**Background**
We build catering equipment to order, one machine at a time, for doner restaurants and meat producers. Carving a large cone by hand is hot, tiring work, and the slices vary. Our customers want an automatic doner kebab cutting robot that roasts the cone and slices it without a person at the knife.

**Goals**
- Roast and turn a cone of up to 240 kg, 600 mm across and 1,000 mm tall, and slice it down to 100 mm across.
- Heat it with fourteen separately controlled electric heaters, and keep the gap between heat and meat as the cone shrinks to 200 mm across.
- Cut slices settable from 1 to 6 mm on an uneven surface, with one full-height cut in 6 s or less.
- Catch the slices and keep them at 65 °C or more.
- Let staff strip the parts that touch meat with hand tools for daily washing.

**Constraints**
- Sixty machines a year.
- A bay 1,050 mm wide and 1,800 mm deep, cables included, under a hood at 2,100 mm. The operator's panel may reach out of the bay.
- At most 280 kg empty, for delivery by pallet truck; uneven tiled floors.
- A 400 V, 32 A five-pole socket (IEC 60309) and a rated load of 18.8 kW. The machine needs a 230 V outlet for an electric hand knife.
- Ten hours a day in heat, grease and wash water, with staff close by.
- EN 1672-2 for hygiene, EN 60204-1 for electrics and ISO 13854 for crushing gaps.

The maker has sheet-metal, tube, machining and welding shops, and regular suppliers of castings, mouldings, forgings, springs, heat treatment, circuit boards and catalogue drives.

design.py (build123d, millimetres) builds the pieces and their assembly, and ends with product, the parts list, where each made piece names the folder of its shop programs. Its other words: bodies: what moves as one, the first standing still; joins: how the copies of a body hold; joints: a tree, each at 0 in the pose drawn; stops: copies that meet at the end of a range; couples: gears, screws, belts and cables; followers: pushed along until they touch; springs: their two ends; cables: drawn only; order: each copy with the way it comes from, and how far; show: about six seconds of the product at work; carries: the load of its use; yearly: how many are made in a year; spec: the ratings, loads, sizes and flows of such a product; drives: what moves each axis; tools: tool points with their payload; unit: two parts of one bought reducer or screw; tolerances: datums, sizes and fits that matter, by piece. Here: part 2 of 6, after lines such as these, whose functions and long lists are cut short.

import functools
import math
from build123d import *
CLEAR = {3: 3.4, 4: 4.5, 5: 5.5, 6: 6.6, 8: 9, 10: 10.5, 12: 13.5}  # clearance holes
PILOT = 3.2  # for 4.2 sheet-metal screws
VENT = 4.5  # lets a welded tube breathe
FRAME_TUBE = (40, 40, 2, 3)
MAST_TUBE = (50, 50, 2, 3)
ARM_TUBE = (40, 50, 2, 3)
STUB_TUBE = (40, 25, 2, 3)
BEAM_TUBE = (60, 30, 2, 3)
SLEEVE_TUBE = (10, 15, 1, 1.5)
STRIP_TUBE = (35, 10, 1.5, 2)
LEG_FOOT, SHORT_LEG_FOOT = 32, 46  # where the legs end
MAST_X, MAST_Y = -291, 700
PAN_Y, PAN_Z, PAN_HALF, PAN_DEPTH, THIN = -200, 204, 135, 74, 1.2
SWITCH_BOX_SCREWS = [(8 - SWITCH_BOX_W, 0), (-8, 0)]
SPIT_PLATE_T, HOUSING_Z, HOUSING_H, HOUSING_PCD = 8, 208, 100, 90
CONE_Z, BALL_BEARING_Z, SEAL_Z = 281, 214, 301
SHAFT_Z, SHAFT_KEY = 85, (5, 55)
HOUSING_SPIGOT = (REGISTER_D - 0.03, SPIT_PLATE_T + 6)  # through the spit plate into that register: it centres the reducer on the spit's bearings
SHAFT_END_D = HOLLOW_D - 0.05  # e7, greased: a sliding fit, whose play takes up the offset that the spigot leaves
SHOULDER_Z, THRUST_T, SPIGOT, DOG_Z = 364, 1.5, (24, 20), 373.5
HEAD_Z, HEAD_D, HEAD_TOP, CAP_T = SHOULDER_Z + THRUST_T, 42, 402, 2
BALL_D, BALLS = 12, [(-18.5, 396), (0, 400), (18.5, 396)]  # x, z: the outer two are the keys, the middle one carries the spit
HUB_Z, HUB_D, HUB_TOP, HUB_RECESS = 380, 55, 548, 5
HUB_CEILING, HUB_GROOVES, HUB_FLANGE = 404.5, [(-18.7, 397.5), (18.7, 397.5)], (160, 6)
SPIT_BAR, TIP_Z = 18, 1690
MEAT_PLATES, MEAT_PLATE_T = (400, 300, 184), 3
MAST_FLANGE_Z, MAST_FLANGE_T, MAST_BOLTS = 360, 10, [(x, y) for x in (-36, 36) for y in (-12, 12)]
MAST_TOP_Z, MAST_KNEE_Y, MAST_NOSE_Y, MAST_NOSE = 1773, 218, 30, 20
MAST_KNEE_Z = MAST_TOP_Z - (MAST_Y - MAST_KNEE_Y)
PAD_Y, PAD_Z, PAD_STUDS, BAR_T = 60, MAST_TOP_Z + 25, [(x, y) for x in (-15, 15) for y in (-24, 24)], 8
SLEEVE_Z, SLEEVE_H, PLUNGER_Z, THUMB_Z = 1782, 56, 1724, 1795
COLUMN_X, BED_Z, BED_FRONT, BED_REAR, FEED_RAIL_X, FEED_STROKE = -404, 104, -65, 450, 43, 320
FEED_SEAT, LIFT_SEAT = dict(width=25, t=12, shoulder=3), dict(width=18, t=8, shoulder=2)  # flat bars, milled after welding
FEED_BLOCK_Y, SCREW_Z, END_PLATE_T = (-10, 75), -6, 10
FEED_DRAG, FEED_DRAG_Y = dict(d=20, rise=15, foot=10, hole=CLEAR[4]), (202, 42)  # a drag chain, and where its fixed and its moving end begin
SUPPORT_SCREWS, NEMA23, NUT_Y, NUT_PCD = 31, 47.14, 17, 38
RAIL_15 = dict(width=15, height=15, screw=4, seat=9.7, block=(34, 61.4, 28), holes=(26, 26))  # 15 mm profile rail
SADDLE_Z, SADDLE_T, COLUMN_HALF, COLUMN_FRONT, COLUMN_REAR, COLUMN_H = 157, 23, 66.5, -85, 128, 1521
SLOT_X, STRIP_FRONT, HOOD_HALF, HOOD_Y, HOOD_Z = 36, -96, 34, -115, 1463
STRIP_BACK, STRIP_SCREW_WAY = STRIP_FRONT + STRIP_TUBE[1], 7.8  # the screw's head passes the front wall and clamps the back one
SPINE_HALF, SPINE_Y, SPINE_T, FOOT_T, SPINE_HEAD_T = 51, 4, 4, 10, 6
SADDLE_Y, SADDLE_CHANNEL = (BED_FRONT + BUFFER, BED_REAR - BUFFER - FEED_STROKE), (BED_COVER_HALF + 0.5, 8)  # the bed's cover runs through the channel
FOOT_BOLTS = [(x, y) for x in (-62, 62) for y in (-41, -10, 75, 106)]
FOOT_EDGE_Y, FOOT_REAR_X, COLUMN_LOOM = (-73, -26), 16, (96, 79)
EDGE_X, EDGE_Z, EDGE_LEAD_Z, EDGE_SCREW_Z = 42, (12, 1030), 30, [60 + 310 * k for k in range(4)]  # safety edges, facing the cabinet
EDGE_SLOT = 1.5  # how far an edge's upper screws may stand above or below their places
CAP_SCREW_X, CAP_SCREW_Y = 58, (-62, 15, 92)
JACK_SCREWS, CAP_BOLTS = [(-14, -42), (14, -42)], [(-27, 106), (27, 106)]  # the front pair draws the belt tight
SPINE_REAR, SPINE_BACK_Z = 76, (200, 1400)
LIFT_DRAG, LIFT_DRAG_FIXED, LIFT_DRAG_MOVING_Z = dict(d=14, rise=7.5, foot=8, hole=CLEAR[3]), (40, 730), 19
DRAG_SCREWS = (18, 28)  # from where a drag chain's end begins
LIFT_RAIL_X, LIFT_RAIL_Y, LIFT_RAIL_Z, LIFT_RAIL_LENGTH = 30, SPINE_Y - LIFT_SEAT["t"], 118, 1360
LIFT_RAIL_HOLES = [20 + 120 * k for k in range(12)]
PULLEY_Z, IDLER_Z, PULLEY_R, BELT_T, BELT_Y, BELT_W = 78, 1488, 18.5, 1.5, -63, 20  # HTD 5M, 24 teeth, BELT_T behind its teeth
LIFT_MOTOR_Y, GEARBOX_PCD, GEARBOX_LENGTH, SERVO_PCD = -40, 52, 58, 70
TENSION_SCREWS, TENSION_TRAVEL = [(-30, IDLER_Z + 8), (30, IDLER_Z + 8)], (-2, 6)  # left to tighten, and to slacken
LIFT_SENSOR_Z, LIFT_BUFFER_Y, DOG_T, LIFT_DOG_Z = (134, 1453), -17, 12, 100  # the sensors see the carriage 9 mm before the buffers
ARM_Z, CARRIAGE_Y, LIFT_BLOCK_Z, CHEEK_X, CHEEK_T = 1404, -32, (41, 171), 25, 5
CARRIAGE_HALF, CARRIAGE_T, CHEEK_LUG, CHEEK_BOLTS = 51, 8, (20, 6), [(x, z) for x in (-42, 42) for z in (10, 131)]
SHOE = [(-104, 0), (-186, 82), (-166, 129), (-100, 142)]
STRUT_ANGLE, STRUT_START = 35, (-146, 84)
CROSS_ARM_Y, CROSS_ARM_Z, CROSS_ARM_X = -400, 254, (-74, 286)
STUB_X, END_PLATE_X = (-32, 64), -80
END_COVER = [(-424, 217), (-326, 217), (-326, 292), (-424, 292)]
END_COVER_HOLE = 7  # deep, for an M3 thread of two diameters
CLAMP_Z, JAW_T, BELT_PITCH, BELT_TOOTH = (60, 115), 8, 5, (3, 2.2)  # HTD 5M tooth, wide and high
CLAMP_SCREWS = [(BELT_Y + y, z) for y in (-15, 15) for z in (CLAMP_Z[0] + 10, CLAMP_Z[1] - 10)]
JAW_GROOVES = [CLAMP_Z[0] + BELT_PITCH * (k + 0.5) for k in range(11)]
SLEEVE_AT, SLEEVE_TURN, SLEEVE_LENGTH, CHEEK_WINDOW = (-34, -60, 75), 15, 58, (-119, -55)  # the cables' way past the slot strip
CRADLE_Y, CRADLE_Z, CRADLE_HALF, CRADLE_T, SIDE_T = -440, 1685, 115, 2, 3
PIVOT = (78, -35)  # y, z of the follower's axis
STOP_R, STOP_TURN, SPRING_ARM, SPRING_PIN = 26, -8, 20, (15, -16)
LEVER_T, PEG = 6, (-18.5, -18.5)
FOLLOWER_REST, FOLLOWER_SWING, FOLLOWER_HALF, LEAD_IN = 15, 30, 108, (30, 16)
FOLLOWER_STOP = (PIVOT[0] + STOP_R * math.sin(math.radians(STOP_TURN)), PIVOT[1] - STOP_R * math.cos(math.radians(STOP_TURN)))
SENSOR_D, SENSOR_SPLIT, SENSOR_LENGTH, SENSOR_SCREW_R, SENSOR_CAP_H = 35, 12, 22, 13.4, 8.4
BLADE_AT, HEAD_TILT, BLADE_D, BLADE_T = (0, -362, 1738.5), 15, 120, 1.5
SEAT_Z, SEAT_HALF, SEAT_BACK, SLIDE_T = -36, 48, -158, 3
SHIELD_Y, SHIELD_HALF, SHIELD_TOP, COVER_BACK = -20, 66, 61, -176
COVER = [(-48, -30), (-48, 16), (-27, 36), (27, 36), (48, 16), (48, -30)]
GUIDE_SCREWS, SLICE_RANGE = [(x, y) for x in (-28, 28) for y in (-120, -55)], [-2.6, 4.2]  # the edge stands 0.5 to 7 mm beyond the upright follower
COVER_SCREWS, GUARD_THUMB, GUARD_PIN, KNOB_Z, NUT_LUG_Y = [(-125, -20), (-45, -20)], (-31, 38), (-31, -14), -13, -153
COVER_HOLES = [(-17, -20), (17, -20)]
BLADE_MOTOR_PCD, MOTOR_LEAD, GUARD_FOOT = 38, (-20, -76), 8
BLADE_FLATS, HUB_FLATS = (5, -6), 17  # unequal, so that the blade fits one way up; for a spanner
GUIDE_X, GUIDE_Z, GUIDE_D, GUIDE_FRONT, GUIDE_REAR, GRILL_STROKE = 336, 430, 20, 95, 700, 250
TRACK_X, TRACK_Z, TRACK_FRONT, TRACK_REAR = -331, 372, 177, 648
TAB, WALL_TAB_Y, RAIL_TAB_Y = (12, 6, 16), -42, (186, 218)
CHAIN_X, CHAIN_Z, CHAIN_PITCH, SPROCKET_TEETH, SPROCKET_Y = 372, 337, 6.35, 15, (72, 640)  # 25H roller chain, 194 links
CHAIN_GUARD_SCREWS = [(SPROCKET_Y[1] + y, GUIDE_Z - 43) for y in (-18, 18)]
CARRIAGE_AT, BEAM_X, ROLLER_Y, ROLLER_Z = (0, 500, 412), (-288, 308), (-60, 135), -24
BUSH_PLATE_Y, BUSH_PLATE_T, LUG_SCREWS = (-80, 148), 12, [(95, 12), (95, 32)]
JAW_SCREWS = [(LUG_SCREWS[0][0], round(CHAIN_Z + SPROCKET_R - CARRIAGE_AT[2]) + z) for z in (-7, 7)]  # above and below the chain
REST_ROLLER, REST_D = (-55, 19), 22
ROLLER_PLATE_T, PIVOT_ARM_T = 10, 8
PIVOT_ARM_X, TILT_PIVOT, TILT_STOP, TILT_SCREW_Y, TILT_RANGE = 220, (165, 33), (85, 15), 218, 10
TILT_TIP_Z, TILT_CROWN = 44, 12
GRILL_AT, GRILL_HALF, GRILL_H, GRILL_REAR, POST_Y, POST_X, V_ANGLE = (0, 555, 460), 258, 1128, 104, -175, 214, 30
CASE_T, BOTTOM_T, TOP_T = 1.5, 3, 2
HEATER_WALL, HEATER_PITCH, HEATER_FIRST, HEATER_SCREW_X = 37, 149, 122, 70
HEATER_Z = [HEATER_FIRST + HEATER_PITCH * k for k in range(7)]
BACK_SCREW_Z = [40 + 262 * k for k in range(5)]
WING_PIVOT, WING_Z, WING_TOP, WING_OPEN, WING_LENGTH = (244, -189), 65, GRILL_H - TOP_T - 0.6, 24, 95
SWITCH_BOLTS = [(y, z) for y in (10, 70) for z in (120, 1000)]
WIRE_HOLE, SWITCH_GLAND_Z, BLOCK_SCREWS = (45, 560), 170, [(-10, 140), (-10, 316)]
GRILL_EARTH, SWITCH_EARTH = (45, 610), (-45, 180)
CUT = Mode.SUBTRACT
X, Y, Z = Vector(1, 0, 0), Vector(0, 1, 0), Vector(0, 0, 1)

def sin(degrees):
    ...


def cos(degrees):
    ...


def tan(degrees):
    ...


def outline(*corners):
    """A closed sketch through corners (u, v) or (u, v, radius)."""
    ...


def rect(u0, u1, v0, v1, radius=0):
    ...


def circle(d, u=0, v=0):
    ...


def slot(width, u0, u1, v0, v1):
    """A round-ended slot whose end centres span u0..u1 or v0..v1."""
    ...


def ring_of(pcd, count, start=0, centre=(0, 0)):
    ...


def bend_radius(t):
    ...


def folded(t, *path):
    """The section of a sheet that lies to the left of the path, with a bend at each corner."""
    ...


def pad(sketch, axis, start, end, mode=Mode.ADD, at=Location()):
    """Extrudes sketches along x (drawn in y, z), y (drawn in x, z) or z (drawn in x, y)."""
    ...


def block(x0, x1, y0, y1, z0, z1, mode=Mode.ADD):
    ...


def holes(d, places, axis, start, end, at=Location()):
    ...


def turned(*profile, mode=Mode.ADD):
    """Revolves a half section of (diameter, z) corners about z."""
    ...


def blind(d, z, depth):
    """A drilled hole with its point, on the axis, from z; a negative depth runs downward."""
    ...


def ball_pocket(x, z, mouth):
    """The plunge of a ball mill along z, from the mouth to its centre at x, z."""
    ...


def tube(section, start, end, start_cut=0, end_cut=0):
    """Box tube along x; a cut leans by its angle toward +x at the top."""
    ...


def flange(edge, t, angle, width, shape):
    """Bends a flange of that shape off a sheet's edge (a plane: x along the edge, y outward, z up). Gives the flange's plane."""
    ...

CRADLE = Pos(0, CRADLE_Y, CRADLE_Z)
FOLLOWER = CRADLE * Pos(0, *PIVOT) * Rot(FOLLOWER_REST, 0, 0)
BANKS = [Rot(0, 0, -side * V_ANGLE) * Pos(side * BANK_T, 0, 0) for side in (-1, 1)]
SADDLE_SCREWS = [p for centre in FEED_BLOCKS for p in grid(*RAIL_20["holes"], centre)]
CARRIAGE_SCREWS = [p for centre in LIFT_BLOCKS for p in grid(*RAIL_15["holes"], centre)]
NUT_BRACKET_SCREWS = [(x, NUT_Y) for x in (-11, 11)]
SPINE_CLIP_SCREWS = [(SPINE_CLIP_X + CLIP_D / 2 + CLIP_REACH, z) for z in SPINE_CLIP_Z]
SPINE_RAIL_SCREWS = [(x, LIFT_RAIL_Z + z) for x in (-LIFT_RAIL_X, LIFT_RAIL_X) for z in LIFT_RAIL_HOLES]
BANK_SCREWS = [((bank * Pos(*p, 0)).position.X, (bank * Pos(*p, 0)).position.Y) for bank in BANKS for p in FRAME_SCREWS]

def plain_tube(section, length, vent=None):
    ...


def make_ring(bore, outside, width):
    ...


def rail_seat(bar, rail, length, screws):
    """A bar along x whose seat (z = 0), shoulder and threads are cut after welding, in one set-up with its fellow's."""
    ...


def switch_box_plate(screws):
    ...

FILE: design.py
def make_warmer_switch_end():
    return switch_box_plate([])


def make_warmer_switch_lid():
    return switch_box_plate(SWITCH_BOX_SCREWS)


# ---------------------------------------------------------------- spit
def make_spit_housing():
    cone, ball, (d, h) = CONE_Z - HOUSING_Z, BALL_BEARING_Z - HOUSING_Z, HOUSING_SPIGOT
    with BuildPart() as part:
        turned((49, -h), (d - 2, -h), (d, 1 - h), (d, 0),  # spigot with its lead-in
               (109, 0), (110, 0.5), (110, 9.5), (109, 10), (72, 10, 1.5), (72, HOUSING_H - 0.5), (71, HOUSING_H), (63, HOUSING_H), (61.96, HOUSING_H - 1),
               (61.96, cone), (56, cone), (56, ball + 15), (54.99, ball + 14), (54.99, ball), (49, ball))  # seats of a 30206 and a 6006 bearing
        holes(CLEAR[8], ring_of(HOUSING_PCD, 4, 45), "z", 0, 10)
    return part.part


def make_spit_shaft():
    collar, top, (d, h) = CONE_Z + 17.25 - SHAFT_Z, SHOULDER_Z - SHAFT_Z, SPIGOT
    with BuildPart() as part:
        turned((0, 0), (SHAFT_END_D - 2, 0), (SHAFT_END_D, 1), (SHAFT_END_D, 85), (28, 85), (30.01, 87), (30.01, collar), (38, collar), (38, top - 1), (37, top),
               (d, top), (d, top + h - 1), (d - 2, top + h), (0, top + h))
        pad(slot(8, 0, 0, SHAFT_KEY[0] + 4, SHAFT_KEY[1] - 4), "x", 8.5, 13, CUT)  # keyway, DIN 6885 8 x 7
        holes(5.6, [(0, DOG_Z - SHAFT_Z)], "y", -d, d)  # for two ISO 4028 dog points
    return part.part


def make_drive_head():  # with its two dog screws backed out it turns by hand on the thrust washer, and lifts off
    top, bore, ceiling = HEAD_TOP - HEAD_Z, SPIGOT[0] + 0.1, SPIGOT[1] - THRUST_T + 1
    with BuildPart() as part:
        turned((bore + 1, 0), (HEAD_D - 1, 0), (HEAD_D, 0.5), (HEAD_D, top - 0.5), (HEAD_D - 1, top), (0, top), (0, ceiling), (bore, ceiling), (bore, 0.5))
        for x, z in BALLS:
            ball_pocket(x, z - HEAD_Z, top)
        holes(8, [(0, DOG_Z - HEAD_Z)], "y", -HEAD_D, HEAD_D)
    return part.part


def make_drive_cap():  # keeps the balls in their pockets
    with BuildPart() as part:
        pad(circle(HEAD_D - 1) - circle(BALL_D - 0.5), "z", 0, CAP_T)
    return part.part


def make_spit_hub():
    top, ceiling, bore = HUB_TOP - HUB_Z, HUB_CEILING - HUB_Z, HEAD_D + 0.3
    with BuildPart() as part:
        turned((bore + 1, 0), (HUB_D - 3, 0), (HUB_D, 8), (HUB_D, top - 1), (HUB_D - 2, top), (44, top), (34, top - HUB_RECESS), (0, top - HUB_RECESS), (0, ceiling), (bore, ceiling), (bore, 0.5))
        for x, z in HUB_GROOVES + [BALLS[1]]:  # upright keyways, so that torque can't lift the spit, and the middle ball's seat
            ball_pocket(x, z - HUB_Z, 0)
    return part.part


def make_hub_flange():  # carries the slotted meat plates
    return make_ring(HUB_D + 0.1, *HUB_FLANGE)


def make_spit_bar():
    with BuildPart() as part:
        pad(rect(-SPIT_BAR / 2, SPIT_BAR / 2, -SPIT_BAR / 2, SPIT_BAR / 2, 1), "z", 0, TIP_Z - HUB_TOP + HUB_RECESS)
    return part.part


def make_spit_tip():
    with BuildPart() as part:
        turned((0, 0), (SPIT_BAR, 0), (SPIT_BAR, 16), (11.9, 26), (11.9, 45), (8, 48), (0, 48))
    return part.part


def meat_plate(d):
    half = SPIT_BAR / 2 + 0.2
    with BuildPart() as part:
        pad(circle(d), "z", 0, MEAT_PLATE_T)
        pad(outline((-half, -half), (half, -half), (half, half), (24, 210), (-24, 210), (-half, half)), "z", 0, MEAT_PLATE_T, CUT)
        if d > min(MEAT_PLATES):
            holes(7, [(0, 12 - d / 2)], "z", 0, MEAT_PLATE_T)  # to draw it out as the cone shrinks, and to hang it up
    return part.part


def make_large_meat_plate():
    return meat_plate(MEAT_PLATES[0])


def make_middle_meat_plate():
    return meat_plate(MEAT_PLATES[1])


def make_small_meat_plate():
    return meat_plate(MEAT_PLATES[2])


# ---------------------------------------------------------------- mast and top holder
def make_mast_leg():
    return plain_tube(MAST_TUBE, MAST_FLANGE_Z - LEG_FOOT)


def make_mast_flange():
    with BuildPart() as part:
        pad(rect(-47, 47, -25, 25, 4), "z", 0, MAST_FLANGE_T)
        holes(CLEAR[8], MAST_BOLTS, "z", 0, MAST_FLANGE_T)
        holes(20, [(0, 0)], "z", 0, MAST_FLANGE_T)
    return part.part


def make_mast_post():
    with BuildPart() as part:
        tube(MAST_TUBE, 0, MAST_KNEE_Z - MAST_FLANGE_Z - 2 * MAST_FLANGE_T, 0, 22.5)
    return part.part


def make_mast_slope():
    with BuildPart() as part:
        tube(MAST_TUBE, 0, (MAST_Y - MAST_KNEE_Y) / cos(45), -22.5, 22.5)
    return part.part


def make_mast_nose():
    with BuildPart() as part:
        tube(MAST_TUBE, 0, MAST_KNEE_Y - MAST_NOSE_Y, -22.5, MAST_NOSE)
    return part.part


def make_mast_cap():
    with BuildPart() as part:
        pad(rect(-25, 25, -25 / cos(MAST_NOSE), 25 / cos(MAST_NOSE) - 1, 3), "z", 0, 2)
    return part.part


def make_mast_pad():
    with BuildPart() as part:
        pad(rect(-25, 25, -38, 38, 3), "z", 0, 6)
        holes(6, PAD_STUDS, "z", 0, 6)  # the studs are screwed in and tacked
    return part.part


def make_top_bar():
    with BuildPart() as part:
        pad(outline((MAST_X - 28, PAD_Y - 40, 4), (22, -22, 20), (22, 20, 20), (MAST_X + 28, PAD_Y + 38, 4), (MAST_X - 28, PAD_Y + 38, 4)), "z", 0, BAR_T)
        holes(CLEAR[6], [(MAST_X + x, PAD_Y + y) for x, y in PAD_STUDS], "z", 0, BAR_T)
        holes(26.2, [(0, 0)], "z", 0, BAR_T)
    return part.part


def make_holder_sleeve():
    shoulder = PAD_Z + 6 - SLEEVE_Z
    with BuildPart() as part:
        turned((19, 0), (27, 0), (28, 0.5), (28, shoulder), (26, shoulder), (26, SLEEVE_H - 1), (24, SLEEVE_H), (19, SLEEVE_H), (18, SLEEVE_H - 0.5), (18, 0.5))
        holes(5, [(0, THUMB_Z - SLEEVE_Z)], "x", 0, 14)
    return part.part


def make_holder_plunger():
    neck = SLEEVE_Z + SLEEVE_H - PLUNGER_Z
    with BuildPart() as part:
        turned((15, 0), (17, 0), (17.9, 0.5), (17.9, neck), (21, neck), (21, neck + 5), (32, neck + 20), (32, neck + 21), (30, neck + 22), (0, neck + 22), (0, 18), (14, 18), (14, 0.5))
    return part.part


# ---------------------------------------------------------------- column
def make_saddle():
    half, depth = SADDLE_CHANNEL
    with BuildPart() as part:
        pad(rect(-COLUMN_HALF, COLUMN_HALF, *SADDLE_Y, 2), "z", -SADDLE_T, 0)
        block(-half, half, *SADDLE_Y, -depth, 0, CUT)
        holes(CLEAR[5], SADDLE_SCREWS, "z", -SADDLE_T, 0)
        holes(10, SADDLE_SCREWS, "z", -depth - 6, 0)
        holes(CLEAR[6], NUT_BRACKET_SCREWS, "z", -SADDLE_T, 0)
        holes(11, NUT_BRACKET_SCREWS, "z", -depth - 7, 0)
        holes(5, FOOT_BOLTS, "z", -SADDLE_T, 0)
    return part.part


def make_nut_bracket():
    top = SADDLE_Z - SADDLE_T - BED_Z - SCREW_Z
    with BuildPart() as part:
        pad(rect(-20, 20, -22, top, 2), "y", -15, 15)
        holes(28.1, [(0, 0)], "y", -15, 15)
        holes(5, ring_of(NUT_PCD, 4, 45), "y", -1, 15)
        holes(6, [(x, 0) for x, y in NUT_BRACKET_SCREWS], "z", top - 15, top)
    return part.part


def make_spine_foot():
    with BuildPart() as part:
        pad(rect(-COLUMN_HALF, COLUMN_HALF, COLUMN_FRONT + 2, COLUMN_REAR - THIN, 4), "z", 0, FOOT_T)
        holes(CLEAR[5], FOOT_BOLTS, "z", 0, FOOT_T)
        for side in (-1, 1):
            holes(4, [(y, FOOT_T / 2) for y in FOOT_EDGE_Y], "x", side * COLUMN_HALF, side * (COLUMN_HALF - 12))
        holes(4, [(0, FOOT_T / 2)], "y", COLUMN_FRONT + 2, COLUMN_FRONT + 14)
        holes(4, [(-FOOT_REAR_X, FOOT_T / 2), (FOOT_REAR_X, FOOT_T / 2)], "y", COLUMN_REAR - THIN, COLUMN_REAR - THIN - 12)
    return part.part


def make_spine():
    web = (SPINE_Y, SPINE_Y + SPINE_T)
    with BuildPart() as part:
        pad(folded(SPINE_T, (-SPINE_HALF, SPINE_REAR), (-SPINE_HALF, SPINE_Y), (SPINE_HALF, SPINE_Y), (SPINE_HALF, SPINE_REAR)), "z", FOOT_T, COLUMN_H - SPINE_HEAD_T)
        pad(rect(-32, 32, PULLEY_Z - 32, PULLEY_Z + 32, 3), "y", *web, CUT)
        holes(CLEAR[4], SPINE_RAIL_SCREWS, "y", *web)  # room for the tap
        holes(CLEAR[6], TENSION_SCREWS, "y", *web)
        holes(3, [(LIFT_DRAG_FIXED[0], LIFT_DRAG_FIXED[1] + z) for z in DRAG_SCREWS], "x", -SPINE_HALF, SPINE_T - SPINE_HALF)
        holes(8, [(0, z) for z in LIFT_SENSOR_Z], "y", *web)  # M8 x 1 for the limit sensors
    return part.part


def make_lift_rail_seat():
    return rail_seat(LIFT_SEAT, RAIL_15, LIFT_RAIL_LENGTH, LIFT_RAIL_HOLES)


def make_buffer_post():
    with BuildPart() as part:
        pad(outline((-10, SPINE_Y), (-10, LIFT_BUFFER_Y - 9, 3), (10, LIFT_BUFFER_Y - 9, 3), (10, SPINE_Y)), "z", 0, DOG_T)
        holes(5, [(0, LIFT_BUFFER_Y)], "z", 0, DOG_T)
    return part.part


def make_spine_back():  # closes the spine to a box, against the arm's twist
    with BuildPart() as part:
        pad(rect(-SPINE_HALF, SPINE_HALF, *SPINE_BACK_Z, 2), "y", 0, 2)
        holes(PILOT, SPINE_CLIP_SCREWS, "y", 0, 2)
    return part.part


def make_spine_head():
    with BuildPart() as part:
        pad(rect(-47, 47, -56, COLUMN_REAR - 5, 4), "z", -SPINE_HEAD_T, 0)
        holes(5, CAP_BOLTS, "z", -SPINE_HEAD_T, 0)
        holes(CLEAR[5], JACK_SCREWS, "z", -SPINE_HEAD_T, 0)
    return part.part


def make_lift_motor_bracket():
    face, legs = -SPINE_T, SPINE_Y - LIFT_MOTOR_Y
    with BuildPart() as part:
        pad(folded(SPINE_T, (-42, legs), (-42, face), (42, face), (42, legs)), "z", -38, 38)
        holes(40.2, [(0, 0)], "y", face, 0)  # pilot of a 60 mm planetary reducer
        holes(CLEAR[5], ring_of(GEARBOX_PCD, 4, 45), "y", face, 0)
    return part.part


def make_tensioner_plate():
    with BuildPart() as part:
        pad(outline((-20, -14, 4), (20, -14, 4), (20, 0, 3), (41, 0, 3), (41, 22, 3), (-41, 22, 3), (-41, 0, 3), (-20, 0, 3)), "y", -4, 0)
        pad([slot(CLEAR[6], x, x, *[z - IDLER_Z + end for end in TENSION_TRAVEL]) for x, z in TENSION_SCREWS], "y", -4, 0, CUT)
    return part.part


def make_idler_post():
    length = SPINE_Y - 4 - BELT_Y - 14
    with BuildPart() as part:
        block(-20, 20, -10, 10, 0, length)
        blind(8, length, -22)
        holes(5, [(x, SPINE_Y - 4 - y) for x, y in JACK_SCREWS], "y", -10, 10)
    return part.part


def column_side(side):
    outside = COLUMN_HALF + THIN
    with BuildPart() as part:
        pad(folded(THIN, (SLOT_X, COLUMN_FRONT), (outside, COLUMN_FRONT), (outside, COLUMN_REAR), (0.3, COLUMN_REAR)), "z", 0, COLUMN_H - 2 * THIN)
        pad(folded(THIN, (outside, COLUMN_H - 20), (outside, COLUMN_H), (50, COLUMN_H)), "y", COLUMN_FRONT + 4, COLUMN_REAR - 4)
        holes(CLEAR[4], [(y, FOOT_T / 2) for y in FOOT_EDGE_Y], "x", COLUMN_HALF, outside)
        holes(CLEAR[4], [(FOOT_REAR_X, FOOT_T / 2), (EDGE_X, EDGE_SCREW_Z[0])], "y", COLUMN_REAR - THIN, COLUMN_REAR)
        pad([slot(CLEAR[4], EDGE_X, EDGE_X, z - EDGE_SLOT, z + EDGE_SLOT) for z in EDGE_SCREW_Z[1:]], "y", COLUMN_REAR - THIN, COLUMN_REAR, CUT)
        holes(9, [(EDGE_X, EDGE_LEAD_Z)], "y", COLUMN_REAR - THIN, COLUMN_REAR)
        holes(PILOT, [(CAP_SCREW_X, y) for y in CAP_SCREW_Y], "z", COLUMN_H - THIN, COLUMN_H)
        if side < 0:
            holes(30, [COLUMN_LOOM], "x", COLUMN_HALF, outside)
            holes(PILOT, [(FEED_DRAG_Y[1] + y, COLUMN_LOOM[1]) for y in DRAG_SCREWS], "x", COLUMN_HALF, outside)
            mirror(about=Plane.YZ, mode=Mode.REPLACE)
    return part.part


def make_right_column_side():
    return column_side(1)


def make_left_column_side():
    return column_side(-1)


def make_column_cap():
    half = COLUMN_HALF + THIN
    with BuildPart() as part:
        pad(rect(-half, half, COLUMN_FRONT, COLUMN_REAR, 2), "z", 0, CASE_T)
        pad(folded(CASE_T, (HOOD_Y, -20), (COLUMN_FRONT - 2, 0), (COLUMN_FRONT + 10, 0)), "x", -HOOD_HALF, HOOD_HALF)
        holes(CLEAR[4], [(x, y) for x in (-CAP_SCREW_X, CAP_SCREW_X) for y in CAP_SCREW_Y], "z", 0, CASE_T)
        holes(CLEAR[5], CAP_BOLTS, "z", 0, CASE_T)
        holes(9.5, JACK_SCREWS, "z", 0, CASE_T)  # their heads bear on the spine, so the belt is set before the cap goes on
    return part.part


def make_column_hood():
    top = COLUMN_H - HOOD_Z
    with BuildPart() as part:
        pad(folded(THIN, (-HOOD_HALF, COLUMN_FRONT), (-HOOD_HALF, HOOD_Y), (HOOD_HALF, HOOD_Y), (HOOD_HALF, COLUMN_FRONT)), "z", 0, top)
        pad(outline((HOOD_Y - 1, top - 20), (HOOD_Y + 2.4, top - 20), (HOOD_Y + 2.4, top - 20 + 2.4 * 20 / 28), (COLUMN_FRONT - 2, top - 0.3), (COLUMN_FRONT, top - 0.3), (COLUMN_FRONT, top + 1), (HOOD_Y - 1, top + 1)), "x", -40, 40, CUT)
        pad(folded(THIN, (HOOD_Y, 10), (HOOD_Y, -2 * THIN), (STRIP_FRONT, -2 * THIN)), "x", 4 - HOOD_HALF, HOOD_HALF - 4)
    return part.part


def make_slot_strip():  # a flat tube, since the arm passes behind it and only its ends can be held
    with BuildPart() as part:
        tube(STRIP_TUBE, 0, HOOD_Z + 20)
        holes(STRIP_SCREW_WAY, [(FOOT_T / 2, 0)], "z", 0, STRIP_TUBE[1])
        holes(CLEAR[4], [(FOOT_T / 2, 0)], "z", -STRIP_TUBE[1], 0)
    return part.part


def make_strip_spacer():
    return make_ring(CLEAR[4], 8, COLUMN_FRONT + 2 - STRIP_BACK)


# ---------------------------------------------------------------- arm
def make_carriage_plate():
    with BuildPart() as part:
        pad(rect(-CARRIAGE_HALF, CARRIAGE_HALF, 0, LIFT_BLOCK_Z[1] + 26, 4), "y", -CARRIAGE_T, 0)
        holes(CLEAR[4], CARRIAGE_SCREWS, "y", -CARRIAGE_T, 0)
        holes(6, CHEEK_BOLTS, "y", -CARRIAGE_T, 0)
        holes(3, [(-CARRIAGE_T / 2, LIFT_DRAG_MOVING_Z + z) for z in DRAG_SCREWS], "x", -CARRIAGE_HALF, 8 - CARRIAGE_HALF)
    return part.part


def make_lift_dog():  # runs between the blocks and meets the buffers head on
    with BuildPart() as part:
        pad(outline((-10, CARRIAGE_Y), (10, CARRIAGE_Y), (10, LIFT_BUFFER_Y + 9, 3), (-10, LIFT_BUFFER_Y + 9, 3)), "z", 0, DOG_T)
    return part.part

def cheek(cables):
    back = CARRIAGE_Y - CARRIAGE_T
    with BuildPart() as part:
        pad(outline((back, 0), *SHOE, (back, SHOE[-1][1])), "x", 0, CHEEK_T)
        if cables:
            block(0, CHEEK_T, *CHEEK_WINDOW, SLEEVE_AT[2] - SLEEVE_TUBE[1] / 2, SLEEVE_AT[2] + SLEEVE_TUBE[1] / 2, CUT)
        else:
            holes(CLEAR[4], CLAMP_SCREWS, "x", 0, CHEEK_T)
    return part.part


def make_cheek():
    return cheek(False)


def make_cable_cheek():
    return cheek(True)


def make_cable_sleeve():  # holds the head's cables off the edges of the column's slot
    return plain_tube(SLEEVE_TUBE, SLEEVE_LENGTH)


def make_cheek_lug():
    half, (x, _) = CHEEK_LUG[0] / 2, CHEEK_BOLTS[-1]
    with BuildPart() as part:
        pad(outline((CHEEK_X + CHEEK_T - x, -half), (CARRIAGE_HALF - x, -half, 3), (CARRIAGE_HALF - x, half, 3), (CHEEK_X + CHEEK_T - x, half)), "y", -CHEEK_LUG[1], 0)
        holes(CLEAR[6], [(0, 0)], "y", -CHEEK_LUG[1], 0)
    return part.part


def shoe_sheet(length):
    with BuildPart() as part:
        block(0, length, -CHEEK_X, CHEEK_X, 0, 2)
    return part.part


def make_shoe_front():
    return shoe_sheet(math.dist(SHOE[0], SHOE[1]) - 14)


def make_shoe_top():
    return shoe_sheet(math.dist(SHOE[2], SHOE[3]) - 4)


def make_strut():
    with BuildPart() as part:
        tube(MAST_TUBE, 0, (STRUT_START[0] - CROSS_ARM_Y - 20) / cos(STRUT_ANGLE), 0, STRUT_ANGLE)
    return part.part


def make_cross_arm():
    with BuildPart() as part:
        tube(ARM_TUBE, *CROSS_ARM_X)
        holes(24, [(0, 0)], "y", 0, 20)  # from the strut
        holes(10, [(CROSS_ARM_X[1] - 75, 0)], "y", 0, 20)  # to the angle sensor
    return part.part


def make_arm_stub():
    with BuildPart() as part:
        tube(STUB_TUBE, STUB_X[0] - 24, STUB_X[1], -45, 0)
    return part.part


def make_stub_cap():
    with BuildPart() as part:
        pad(rect(-20, 20, -12.5, 12.5, 3), "x", 0, 2)
    return part.part


def make_arm_end_plate():
    (y0, z0), (y1, z1) = END_COVER[0], END_COVER[2]
    with BuildPart() as part:
        pad(rect(y0 - CROSS_ARM_Y, y1 - CROSS_ARM_Y, z0 - CROSS_ARM_Z, z1 - CROSS_ARM_Z, 2), "x", -6, 0)
        holes(24, [(0, 0)], "x", -6, 0)  # a hand hole for the wiring
        holes(3, [(-3, 0)], "y", y0 - CROSS_ARM_Y, y0 - CROSS_ARM_Y + END_COVER_HOLE)
        holes(3, [(-3, 0)], "y", y1 - CROSS_ARM_Y, y1 - CROSS_ARM_Y - END_COVER_HOLE)
    return part.part


def make_arm_end_cover():
    y0, y1 = END_COVER[0][0] - CROSS_ARM_Y - THIN, END_COVER[2][0] - CROSS_ARM_Y + THIN
    z0, z1 = END_COVER[0][1] - CROSS_ARM_Z - THIN, END_COVER[2][1] - CROSS_ARM_Z + THIN
    with BuildPart() as part:
        pad(folded(THIN, (1, y1), (-20, y1), (-20, y0), (1, y0)), "z", z0 + 2 * THIN, z1 - 2 * THIN)
        pad(folded(THIN, (1, z1), (-20, z1), (-20, z0), (1, z0)), "y", y0 + 2 * THIN, y1 - 2 * THIN)
        holes(CLEAR[3], [(-3, 0)], "y", y0, y1)
    return part.part


def belt_plate(t, hole):
    pad(rect(BELT_Y - 20.5, BELT_Y + 20.5, *CLAMP_Z, 3), "x", 0, t)
    holes(hole, CLAMP_SCREWS, "x", 0, t)


def make_belt_pad():
    with BuildPart() as part:
        belt_plate(CHEEK_X - PULLEY_R - BELT_T, CLEAR[4])
    return part.part


def make_belt_jaw():  # eleven HTD 5M grooves take the belt's teeth, and its rims are screwed down on the pad, metal to metal
    (w, h), floor, half = BELT_TOOTH, JAW_T - BELT_T, BELT_W / 2 - 0.5
    middle = floor - h + w / 2
    with BuildPart() as part:
        belt_plate(JAW_T, 4)
        block(floor, JAW_T, BELT_Y - half - w / 2, BELT_Y + half + w / 2, *CLAMP_Z, CUT)
        pad([slot(w, BELT_Y - half, BELT_Y + half, z, z) for z in JAW_GROOVES], "x", middle, floor, CUT)
        holes(w, [(middle, z) for z in JAW_GROOVES], "y", BELT_Y - half, BELT_Y + half)
        with Locations(*[(middle, BELT_Y + y, z) for y in (-half, half) for z in JAW_GROOVES]):
            Sphere(w / 2, rotation=(90, 0, 0), mode=CUT)
    return part.part


# ---------------------------------------------------------------- cradle and follower
def make_cradle():
    left = -CRADLE_HALF - 13
    with BuildPart() as part:
        pad(folded(CRADLE_T, (45, 0), (0, 0), (0, -85), (25, -141)), "x", left, CRADLE_HALF)
        pad(folded(CRADLE_T, (-176, 18.2), (-148, 0), (-100, 0)), "z", -48, -8)
        block(-SEAT_HALF - 0.5, SEAT_HALF + 0.5, -1, 46, -8, 1, CUT)
        pad([rect(-75, 75, -52, -45, 1), rect(-SEAT_HALF, SEAT_HALF, -62, -46, 3)], "y", 0, CRADLE_T, CUT)
    return part.part


def make_cradle_left_plate():
    with BuildPart() as part:
        pad(outline((2, -2, 2.5), (2, -84), (24, -134), (70, -134, 5), (104, -100, 5), (104, -2, 8)), "x", -SIDE_T, 0)
        holes(12.5, [PIVOT], "x", -SIDE_T, 0)
        holes(3, [(PIVOT[0], PIVOT[1] + z) for z in (-SENSOR_SCREW_R, SENSOR_SCREW_R)], "x", -SIDE_T, 0)
        holes(5, [FOLLOWER_STOP], "x", -SIDE_T, 0)
        holes(3, [SPRING_PIN], "x", -SIDE_T, 0)
        holes(16, [(CROSS_ARM_Y - CRADLE_Y, -32)], "x", -SIDE_T, 0)
    return part.part


def make_cradle_right_plate():  # its rear edge stays clear of a full cone
    with BuildPart() as part:
        pad(outline((0, 0), (0, -85), (25, -141), (79, -141, 3), (103, -120, 5), (103, 47, 20), (95, 76), (67, 76), (11, 8, 5)), "x", 0, SIDE_T)
        flange(Plane((SIDE_T, 0, 76), -Y, -X), SIDE_T, 65, (-95, -67), rect(-95, -67, 0, 13))
        holes(12, [PIVOT], "x", 0, SIDE_T)  # M12 x 1 for the release pin
    return part.part


def make_follower():  # with the release pin drawn, its right end swings past the barrel and it slides off the journal and the peg
    face, bend, low, (angle, length) = 14, 4, -50, LEAD_IN
    with BuildPart() as part:
        pad(folded(2, (FOLLOWER_HALF, -8), (FOLLOWER_HALF, face), (-FOLLOWER_HALF, face), (-FOLLOWER_HALF, PEG[0] - 6)), "z", -36, 12)
        pad(folded(2, (face - length * sin(angle), low - length * cos(angle)), (face, low), (face, -36)), "x", bend - FOLLOWER_HALF, FOLLOWER_HALF - bend)  # rides over a step in the meat
        pad(outline((PEG[0] - 6, -10), (-8, 12), (PEG[0] - 6, 12)), "x", -FOLLOWER_HALF, 0, CUT)
        holes(6.2, [(0, 0)], "x", -FOLLOWER_HALF, FOLLOWER_HALF)
        holes(4.1, [PEG], "x", -FOLLOWER_HALF, 0)
    return part.part


def make_follower_lever():  # clamped on the sensor's shaft; its spring keeps the peg on one flank, so nothing is lost on reversal
    start = 270 + STOP_TURN - FOLLOWER_REST
    with BuildPart() as part:
        pad(outline((11, -35, 5), (11, -18, 6), (9, -10, 6), (9, 6, 4), (7, SPRING_ARM + 7, 6), (-7, SPRING_ARM + 7, 6), (-9, 2, 4), (-27, -18, 5), (-18, -35, 6)), "x", -LEVER_T, 0)
        holes(8, [(0, 0)], "x", -LEVER_T, 0)
        holes(4, [PEG], "x", -LEVER_T, 0)
        holes(3, [(0, SPRING_ARM)], "x", -LEVER_T, 0)
        holes(3, [(-LEVER_T / 2, 0)], "y", 0, 9)
        with BuildSketch(Plane.YZ.offset(-LEVER_T)):
            SlotArc(Edge.make_circle(STOP_R, start_angle=start, end_angle=start + FOLLOWER_SWING), 5.2)
        extrude(amount=LEVER_T, mode=CUT)
    return part.part


def make_follower_shaft():
    ear, clip = -SIDE_T - CRADLE_HALF + FOLLOWER_HALF, SENSOR_SPLIT
    with BuildPart() as part:
        turned((0, ear - 4), (5, ear - 4), (6, ear - 3.5), (6, ear), (7.95, ear), (7.95, ear + LEVER_T), (10.5, ear + LEVER_T), (10.5, clip - 10), (8, clip - 10), (8, clip), (6, clip), (6, clip + 0.8),
               (8, clip + 0.8), (8, 18), (7.6, 18.5), (6.1, 18.5), (6.1, 15.5), (0, 15.5))
        block(3.3, 5, -5, 5, ear, ear + LEVER_T, CUT)
    return part.part


def sensor_sleeve(length, *inside):
    """The inside runs from the far end back."""
    with BuildPart() as part:
        turned((SENSOR_D - 1, 0), (SENSOR_D, 0.5), (SENSOR_D, length - 0.5), (SENSOR_D - 1, length), *inside)
        holes(CLEAR[3], [(0, -SENSOR_SCREW_R), (0, SENSOR_SCREW_R)], "z", 0, length)
    return part.part


def make_sensor_housing():  # ends flush with the bearings, whose outer rings the sensor ring holds in
    return sensor_sleeve(SENSOR_SPLIT, (17, SENSOR_SPLIT), (15.99, SENSOR_SPLIT - 0.5), (15.99, SENSOR_SPLIT - 10), (13, SENSOR_SPLIT - 10), (13, 0))


def make_sensor_ring():
    length = SENSOR_LENGTH - SENSOR_SPLIT
    return sensor_sleeve(length, (20, length), (20, 2), (14, 2), (14, 0))


def make_sensor_board():
    with BuildPart() as part:
        pad(circle(SENSOR_D), "z", 0, 1.6)
        holes(3.2, [(0, -SENSOR_SCREW_R), (0, SENSOR_SCREW_R)], "z", 0, 1.6)
    return part.part


def make_sensor_cap():
    with BuildPart() as part:
        turned((20, 0), (SENSOR_D, 0), (SENSOR_D, SENSOR_CAP_H - 0.5), (SENSOR_D - 1, SENSOR_CAP_H), (5, SENSOR_CAP_H), (5, 6), (20, 6))
        holes(CLEAR[3], [(0, -SENSOR_SCREW_R), (0, SENSOR_SCREW_R)], "z", 0, SENSOR_CAP_H)
    return part.part


SPRING_ENDS = [(CRADLE * Pos(3 - FOLLOWER_HALF, *SPRING_PIN)).position, (FOLLOWER * Pos(3 - FOLLOWER_HALF, 0, SPRING_ARM)).position]
SPRING_WIRE, SPRING_D, SPRING_HOOKS = 1.4, 9, (4, 8)
SPRING_LENGTH = round((SPRING_ENDS[1] - SPRING_ENDS[0]).length - sum(SPRING_HOOKS), 1)


def make_follower_spring():  # its hooks go round the two anchors, and it is drawn as a tube without their tips
    with BuildPart() as part:
        pad(circle(SPRING_D) - circle(SPRING_D - 2 * SPRING_WIRE), "z", 0, SPRING_LENGTH)
    return part.part


# ---------------------------------------------------------------- cutter
def make_cutter_seat():
    low, flat = SEAT_Z - 22, SEAT_HALF - SLIDE_T - bend_radius(SLIDE_T)
    reach = lambda z: (CRADLE_Y - BLADE_AT[1] + z * sin(HEAD_TILT)) / cos(HEAD_TILT)  # where it meets the cradle's front
    with BuildPart() as part:
        pad(folded(SLIDE_T, (SEAT_HALF, low), (SEAT_HALF, SEAT_Z), (-SEAT_HALF, SEAT_Z), (-SEAT_HALF, low)), "y", SEAT_BACK + 7, reach(SEAT_Z - 7))
        pad(outline((reach(SEAT_Z - 7), SEAT_Z - 7), (reach(low), low), (-80, low), (-80, SEAT_Z - 7)), "x", -SEAT_HALF, SEAT_HALF, CUT)
        pad(folded(SLIDE_T, (-40, SEAT_Z), (SEAT_BACK, SEAT_Z), (SEAT_BACK, low)), "x", -flat, flat)
        holes(5, GUIDE_SCREWS, "z", SEAT_Z - SLIDE_T, SEAT_Z)
        pad(slot(9, MOTOR_LEAD[0], MOTOR_LEAD[0], MOTOR_LEAD[1] + SLICE_RANGE[0], MOTOR_LEAD[1] + SLICE_RANGE[1]), "z", SEAT_Z - SLIDE_T, SEAT_Z, CUT)
    return part.part


def make_nut_lug():
    with BuildPart() as part:
        pad(outline((-11, 0), (11, 0), (11, KNOB_Z - SEAT_Z + 10, 6), (-11, KNOB_Z - SEAT_Z + 10, 6)), "y", 0, 8)
        holes(6, [(0, KNOB_Z - SEAT_Z)], "y", 0, 8)
    return part.part


def make_motor_slide():
    half, bend, face = COVER[-1][0] - THIN, SLIDE_T + bend_radius(SLIDE_T), SHIELD_Y + SLIDE_T
    with BuildPart() as part:
        pad(folded(SLIDE_T, (-135, SEAT_Z), (face, SEAT_Z), (face, SHIELD_TOP)), "x", bend - half, half - bend)
        pad(folded(SLIDE_T, (-half, -12), (-half, SEAT_Z), (half, SEAT_Z), (half, -12)), "y", -135, -32)
        pad(folded(SLIDE_T, (SHIELD_HALF, -38), (SHIELD_HALF, face), (-SHIELD_HALF, face), (-SHIELD_HALF, -38)), "z", SEAT_Z + bend + 2, SHIELD_TOP)
        holes(25.2, [(0, 0)], "y", SHIELD_Y, face)
        holes(CLEAR[4], ring_of(BLADE_MOTOR_PCD, 4, 45), "y", SHIELD_Y, face)
        pad([slot(7.3, x, x, y - SLICE_RANGE[1] + 0.1, y - SLICE_RANGE[0] - 0.1) for x, y in GUIDE_SCREWS], "z", SEAT_Z, SEAT_Z + SLIDE_T, CUT)
        holes(9, [MOTOR_LEAD], "z", SEAT_Z, SEAT_Z + SLIDE_T)
        holes(3, COVER_SCREWS, "x", -half, half)
        holes(CLEAR[5], [GUARD_THUMB], "x", -SHIELD_HALF, SHIELD_HALF)
        for side in (-1, 1):
            holes(3, [GUARD_PIN], "x", side * (SHIELD_HALF - SLIDE_T), side * SHIELD_HALF)
    return part.part


def make_motor_cover():
    with BuildPart() as part:
        pad(folded(THIN, *COVER[::-1]), "y", COVER_BACK, SHIELD_Y)
        holes(CLEAR[3], COVER_SCREWS, "x", -50, 50)
    return part.part


def make_cover_back():
    with BuildPart() as part:
        pad(outline(*[(x, z, 2.4) for x, z in COVER]), "y", -3, 0)
        holes(8.3, [(0, KNOB_Z)], "y", -3, 0)
        holes(CLEAR[4], COVER_HOLES, "y", -3, 0)
    return part.part


def make_thickness_knob():
    with BuildPart() as part:
        turned((0, -11), (19, -11), (20, -10.5), (20, -2.8), (18, -0.8), (8, -0.8), (8, 3), (6, 3), (6, 3.8), (8, 3.8), (8, 6), (6, 6), (6, 41), (4.6, 42), (0, 42))  # M6 from 10 to the tip
    return part.part


def make_blade_hub():
    with BuildPart() as part:
        turned((9, -16), (19, -16), (20, -15.5), (20, -3), (36, -3), (36, 0), (14, 0), (14, 1.3), (6, 1.3), (6, -6.5), (8, -6.5), (8, -15.5))
        pad(circle(16) - rect(-8, BLADE_FLATS[0], BLADE_FLATS[1], 8), "z", 0, 1.3, CUT)
        pad([rect(-12, 12, side * HUB_FLATS / 2, side * 12) for side in (-1, 1)], "z", -16, -5, CUT)
        holes(4, [(0, -11.5)], "x", 0, 10)
    return part.part


def make_blade():
    with BuildPart() as part:
        turned((0, 0), (BLADE_D - 12, 0), (BLADE_D, BLADE_T - 0.1), (BLADE_D, BLADE_T), (0, BLADE_T))
        pad(circle(14.2) & rect(-8, BLADE_FLATS[0] + 0.1, BLADE_FLATS[1] - 0.1, 8), "z", 0, BLADE_T, CUT)
    return part.part


def make_blade_guard():  # forks over two pins and comes off with its thumb screws; its face ends high, clear of a cone that widens upward
    half, face, top = SHIELD_HALF + THIN, 6 + THIN, SHIELD_TOP + 1.5 + THIN
    with BuildPart() as part:
        pad(folded(THIN, (half, -38), (half, face), (-half, face), (-half, -38)), "z", -24, top - 2 * THIN)
        pad(folded(THIN, (face, 0), (face, top), (-30, top)), "x", 2 * THIN - half, half - 2 * THIN)
        holes(CLEAR[5], [GUARD_THUMB], "x", -half, half)
        block(-half, half, face - 3 * THIN, face, -24, GUARD_FOOT, CUT)
        pad(slot(4.3, GUARD_PIN[0], GUARD_PIN[0], -24, GUARD_PIN[1]), "x", -half, half, CUT)
    return part.part


# ---------------------------------------------------------------- grill guide, chain drive and carriage
def make_guide_rail():
    with BuildPart() as part:
        tube(FRAME_TUBE, 0, GUIDE_REAR - GUIDE_FRONT)
        holes(PILOT, [(y - GUIDE_FRONT, 0) for y, z in CHAIN_GUARD_SCREWS], "y", -20, 0)
    return part.part


def make_guide_bracket():
    with BuildPart() as part:
        pad(outline((-20, -63), (20, -63), (20, 20, 20), (-20, 20, 20)), "y", 0, 6)
        holes(CLEAR[8], [(0, 0)], "y", 0, 6)
    return part.part


def make_guide_bar():
    length = GUIDE_REAR - GUIDE_FRONT
    with BuildPart() as part:
        pad(circle(GUIDE_D), "z", 0, length)
        blind(8, 0, 22)
        blind(8, length, -22)
    return part.part


def make_roller_track():
    with BuildPart() as part:
        pad(outline((0, 0), (28, 0), (28, 3), (3, 3), (3, 33), (28, 33), (28, 36), (0, 36)), "y", -TAB[1], TRACK_REAR - TRACK_FRONT + TAB[1])
    return part.part


def make_stop_tab():
    with BuildPart() as part:
        block(0, TAB[0], 0, TAB[1], 0, TAB[2])
    return part.part


def make_drive_boss():
    with BuildPart() as part:
        turned((12, 0), (20, 0), (20, 43.5), (19, 44), (13, 44), (12, 43.5))
    return part.part


def make_drive_bush():
    return make_ring(10.1, 12.04, 20)


def make_sprocket_post():
    with BuildPart() as part:
        turned((0, 0), (36, 0), (36, 8), (20, 8), (20, 45.5), (19, 46), (0, 46))
        blind(6, 46, -18)
        blind(8, 0, 20)
    return part.part


def make_chain_guard():
    with BuildPart() as part:
        pad(folded(CASE_T, (0, 62), (0, 32), (28, 32), (28, -32)), "y", -30, 30)
        holes(CLEAR[4], [(y - SPROCKET_Y[1], z - CHAIN_Z) for y, z in CHAIN_GUARD_SCREWS], "x", -1, CASE_T)
    return part.part


def make_chain_shield():
    with BuildPart() as part:
        pad(folded(2, (0, 14), (0, -26), (22, -26)), "z", -18, 16)
        holes(6.2, [(0, 0)], "x", 0, 2)
    return part.part


def make_carriage_beam():
    with BuildPart() as part:
        tube(BEAM_TUBE, *BEAM_X)
        holes(VENT, [(0, 0)], "z", -15, 0)
    return part.part


def slider_side(outer):
    with BuildPart() as part:
        pad(rect(BUSH_PLATE_Y[0], BUSH_PLATE_Y[1] + BUSH_PLATE_T, -2, 44, 2), "x", 0, 6)
        if outer:
            pad([rect(-40, 75, 8, 35, 3), rect(112, 138, 8, 35, 3)], "x", 0, 6, CUT)
            holes(5, LUG_SCREWS, "x", 0, 6)
    return part.part


def make_slider_inner():
    return slider_side(False)


def make_slider_outer():
    return slider_side(True)


def make_bush_plate():
    with BuildPart() as part:
        pad(rect(-22, 22, -20, 26), "y", 0, BUSH_PLATE_T)
        holes(25, [(0, 0)], "y", 0, BUSH_PLATE_T)
    return part.part


def make_guide_bush():
    with BuildPart() as part:
        turned((21, 0), (24.4, 0), (25.06, 1), (25.06, 16), (30, 16), (30, 18), (21, 18), (20.2, 17.6), (20.2, 0.4))
    return part.part


def make_roller_plate():
    with BuildPart() as part:
        pad(rect(ROLLER_Y[0] - 15, ROLLER_Y[1] + 15, ROLLER_Z - 14, 34, 5), "x", -ROLLER_PLATE_T, 0)
        holes(10, [(y, ROLLER_Z) for y in ROLLER_Y], "x", -ROLLER_PLATE_T, 0)
    return part.part


def make_rest_lug():
    y, z = REST_ROLLER
    with BuildPart() as part:
        pad(outline((y - 10, z - 10, 9), (-30, z - 10), (-30, z + 10), (y - 10, z + 10, 9)), "x", -PIVOT_ARM_T, 0)
        holes(8, [REST_ROLLER], "x", -PIVOT_ARM_T, 0)
    return part.part


def make_chain_lug():
    y, z = JAW_SCREWS[0]
    with BuildPart() as part:
        pad(rect(y - 11, y + 11, z - 7, 43, 2), "x", 0, 4)
        holes(CLEAR[5], LUG_SCREWS, "x", 0, 4)
        holes(4, JAW_SCREWS, "x", 0, 4)
    return part.part


def make_chain_jaw():
    (y, low), (_, high) = JAW_SCREWS
    with BuildPart() as part:
        pad(rect(y - 11, y + 11, low - 7, high + 7, 2), "x", 0, 4)
        holes(CLEAR[4], JAW_SCREWS, "x", 0, 4)
    return part.part


def pivot_arm(jack):
    y, z = TILT_PIVOT
    end = [(TILT_SCREW_Y + 15, 0, 5), (TILT_SCREW_Y + 15, 60), (TILT_SCREW_Y - 15, 60), (TILT_SCREW_Y - 20, 46, 3)] if jack else [(y + 15, 0, 5), (y + 15, 46, 8)]
    with BuildPart() as part:
        pad(outline((30, 0), *end, (y - 30, 46, 8), (y - 50, 30, 8), (30, 30)), "x", 0, PIVOT_ARM_T)
        holes(8, [TILT_PIVOT, TILT_STOP], "x", 0, PIVOT_ARM_T)
    return part.part


def make_left_pivot_arm():
    return pivot_arm(False)


def make_right_pivot_arm():
    return pivot_arm(True)


def make_jack_plate():
    with BuildPart() as part:
        pad(rect(-14, 14, -15, 15, 2), "z", 0, 10)
        holes(10, [(0, 0)], "z", 0, 10)
    return part.part


# ---------------------------------------------------------------- grill
def v_line(x, depth=0):
    """The y of the window frames' faces at x, or of a plane that deep behind them."""
    return depth / cos(V_ANGLE) - abs(x) * tan(V_ANGLE)


def grill_plan(ears):
    """The whole outline of the top or bottom plate: its right half, from the V outward, and the mirror image."""
    front = [(POST_X, POST_Y), (WING_PIVOT[0] - 12, POST_Y), (WING_PIVOT[0] - 12, WING_PIVOT[1] - 11, 8), (GRILL_HALF, WING_PIVOT[1] - 11, 8)] if ears else [(POST_X, POST_Y), (GRILL_HALF, POST_Y, 3)]
    ledge = [(POST_X, v_line(POST_X))] if ears else [(40, v_line(40)), (32, v_line(32, -16)), (POST_X, v_line(POST_X, -16))]
    half = [(8, v_line(8) - 2), (10, v_line(10)), *ledge, *front, (GRILL_HALF, GRILL_REAR)]
    return outline(*half, *[(-c[0], *c[1:]) for c in half[::-1]])


def make_grill_bottom():
    with BuildPart() as part:
        pad(grill_plan(False), "z", 0, BOTTOM_T)
        holes(5, BANK_SCREWS, "z", 0, BOTTOM_T)  # for the pegs of the window frames
    return part.part


def make_grill_top():
    with BuildPart() as part:
        pad(grill_plan(True), "z", -TOP_T, 0)
        holes(PILOT, BANK_SCREWS, "z", -TOP_T, 0)
        holes(6.2, [(side * WING_PIVOT[0], WING_PIVOT[1]) for side in (-1, 1)], "z", -TOP_T, 0)
    return part.part


def grill_side(side):
    with BuildPart() as part:
        pad(folded(CASE_T, (POST_X, POST_Y + 30), (POST_X, POST_Y), (GRILL_HALF, POST_Y), (GRILL_HALF, GRILL_REAR), (GRILL_HALF - 22, GRILL_REAR)), "z", BOTTOM_T, GRILL_H - TOP_T)
        holes(PILOT, [(GRILL_HALF - 13, z) for z in BACK_SCREW_Z], "y", GRILL_REAR - CASE_T, GRILL_REAR)
        if side > 0:
            holes(CLEAR[8], SWITCH_BOLTS, "x", GRILL_HALF - CASE_T, GRILL_HALF)
            holes(40, [WIRE_HOLE], "x", GRILL_HALF - CASE_T, GRILL_HALF)
            holes(CLEAR[5], [GRILL_EARTH], "x", GRILL_HALF - CASE_T, GRILL_HALF)
        else:
            mirror(about=Plane.YZ, mode=Mode.REPLACE)
    return part.part


def make_grill_right_side():
    return grill_side(1)


def make_grill_left_side():
    return grill_side(-1)


def make_heater_wall():
    end = GRILL_HALF - CASE_T - CASE_T * sin(V_ANGLE)
    with BuildPart() as part:
        pad(folded(CASE_T, *[(x, v_line(x, HEATER_WALL)) for x in (-end, 0, end)]), "z", BOTTOM_T, GRILL_H - TOP_T)
        for bank in BANKS:
            holes(CLEAR[4], [(x, z) for x in (-HEATER_SCREW_X, HEATER_SCREW_X) for z in HEATER_Z], "y", HEATER_WALL, HEATER_WALL + CASE_T, bank)
            holes(26, [(0, z) for z in HEATER_Z], "y", HEATER_WALL, HEATER_WALL + CASE_T, bank)  # for the heaters' terminals
    return part.part


def make_centre_strip():
    with BuildPart() as part:
        block(-8, 8, 0, 2, 0, GRILL_H - TOP_T - BOTTOM_T)
    return part.part


def make_grill_back():
    with BuildPart() as part:
        pad(rect(-GRILL_HALF, GRILL_HALF, 0, GRILL_H, 2), "y", 0, 1)
        holes(CLEAR[4], [(x, z) for x in (13 - GRILL_HALF, GRILL_HALF - 13) for z in BACK_SCREW_Z], "y", 0, 1)
        pad([slot(6, x - 40, x + 40, z, z) for x in (-150, -50, 50, 150) for z in (30, 46, GRILL_H - 46, GRILL_H - 30)], "y", 0, 1, CUT)
    return part.part


def make_tilt_lever():
    shift, rise = CARRIAGE_AT[1] - GRILL_AT[1], CARRIAGE_AT[2] - GRILL_AT[2]
    y, z = TILT_PIVOT[0] + shift, TILT_PIVOT[1] + rise
    tail, crown = TILT_SCREW_Y + shift + 0.5, TILT_TIP_Z + rise - TILT_CROWN  # the screw's flat tip rolls on the tail's round end
    nose = REST_ROLLER[0] + shift - 5
    with BuildPart() as part:
        pad(outline((nose, 0), (nose, rise + 30), (12, rise + 30, 3), (16, -66, 10), (52, -66, 10), (64, -38, 10), (y + 6, -38, 20), (tail, crown - TILT_CROWN + 1),
                    (tail, crown + 7), (GRILL_REAR + 16, -3), (GRILL_REAR, 0)), "x", -4, 4)
        pad(circle(2 * TILT_CROWN, tail, crown), "x", -4, 4)
        holes(10.3, [(y, z)], "x", -4, 4)
        stop = Vector(TILT_STOP) - Vector(TILT_PIVOT)  # its pin keeps the grill from being pushed over backward
        start = math.degrees(math.atan2(stop.Y, stop.X)) % 360
        with BuildSketch(Plane((-4, y, z), Y, X)):
            SlotArc(Edge.make_circle(stop.length, start_angle=start - 0.5, end_angle=start + TILT_RANGE + 1), 10.6)
        extrude(amount=8, mode=CUT)
    return part.part
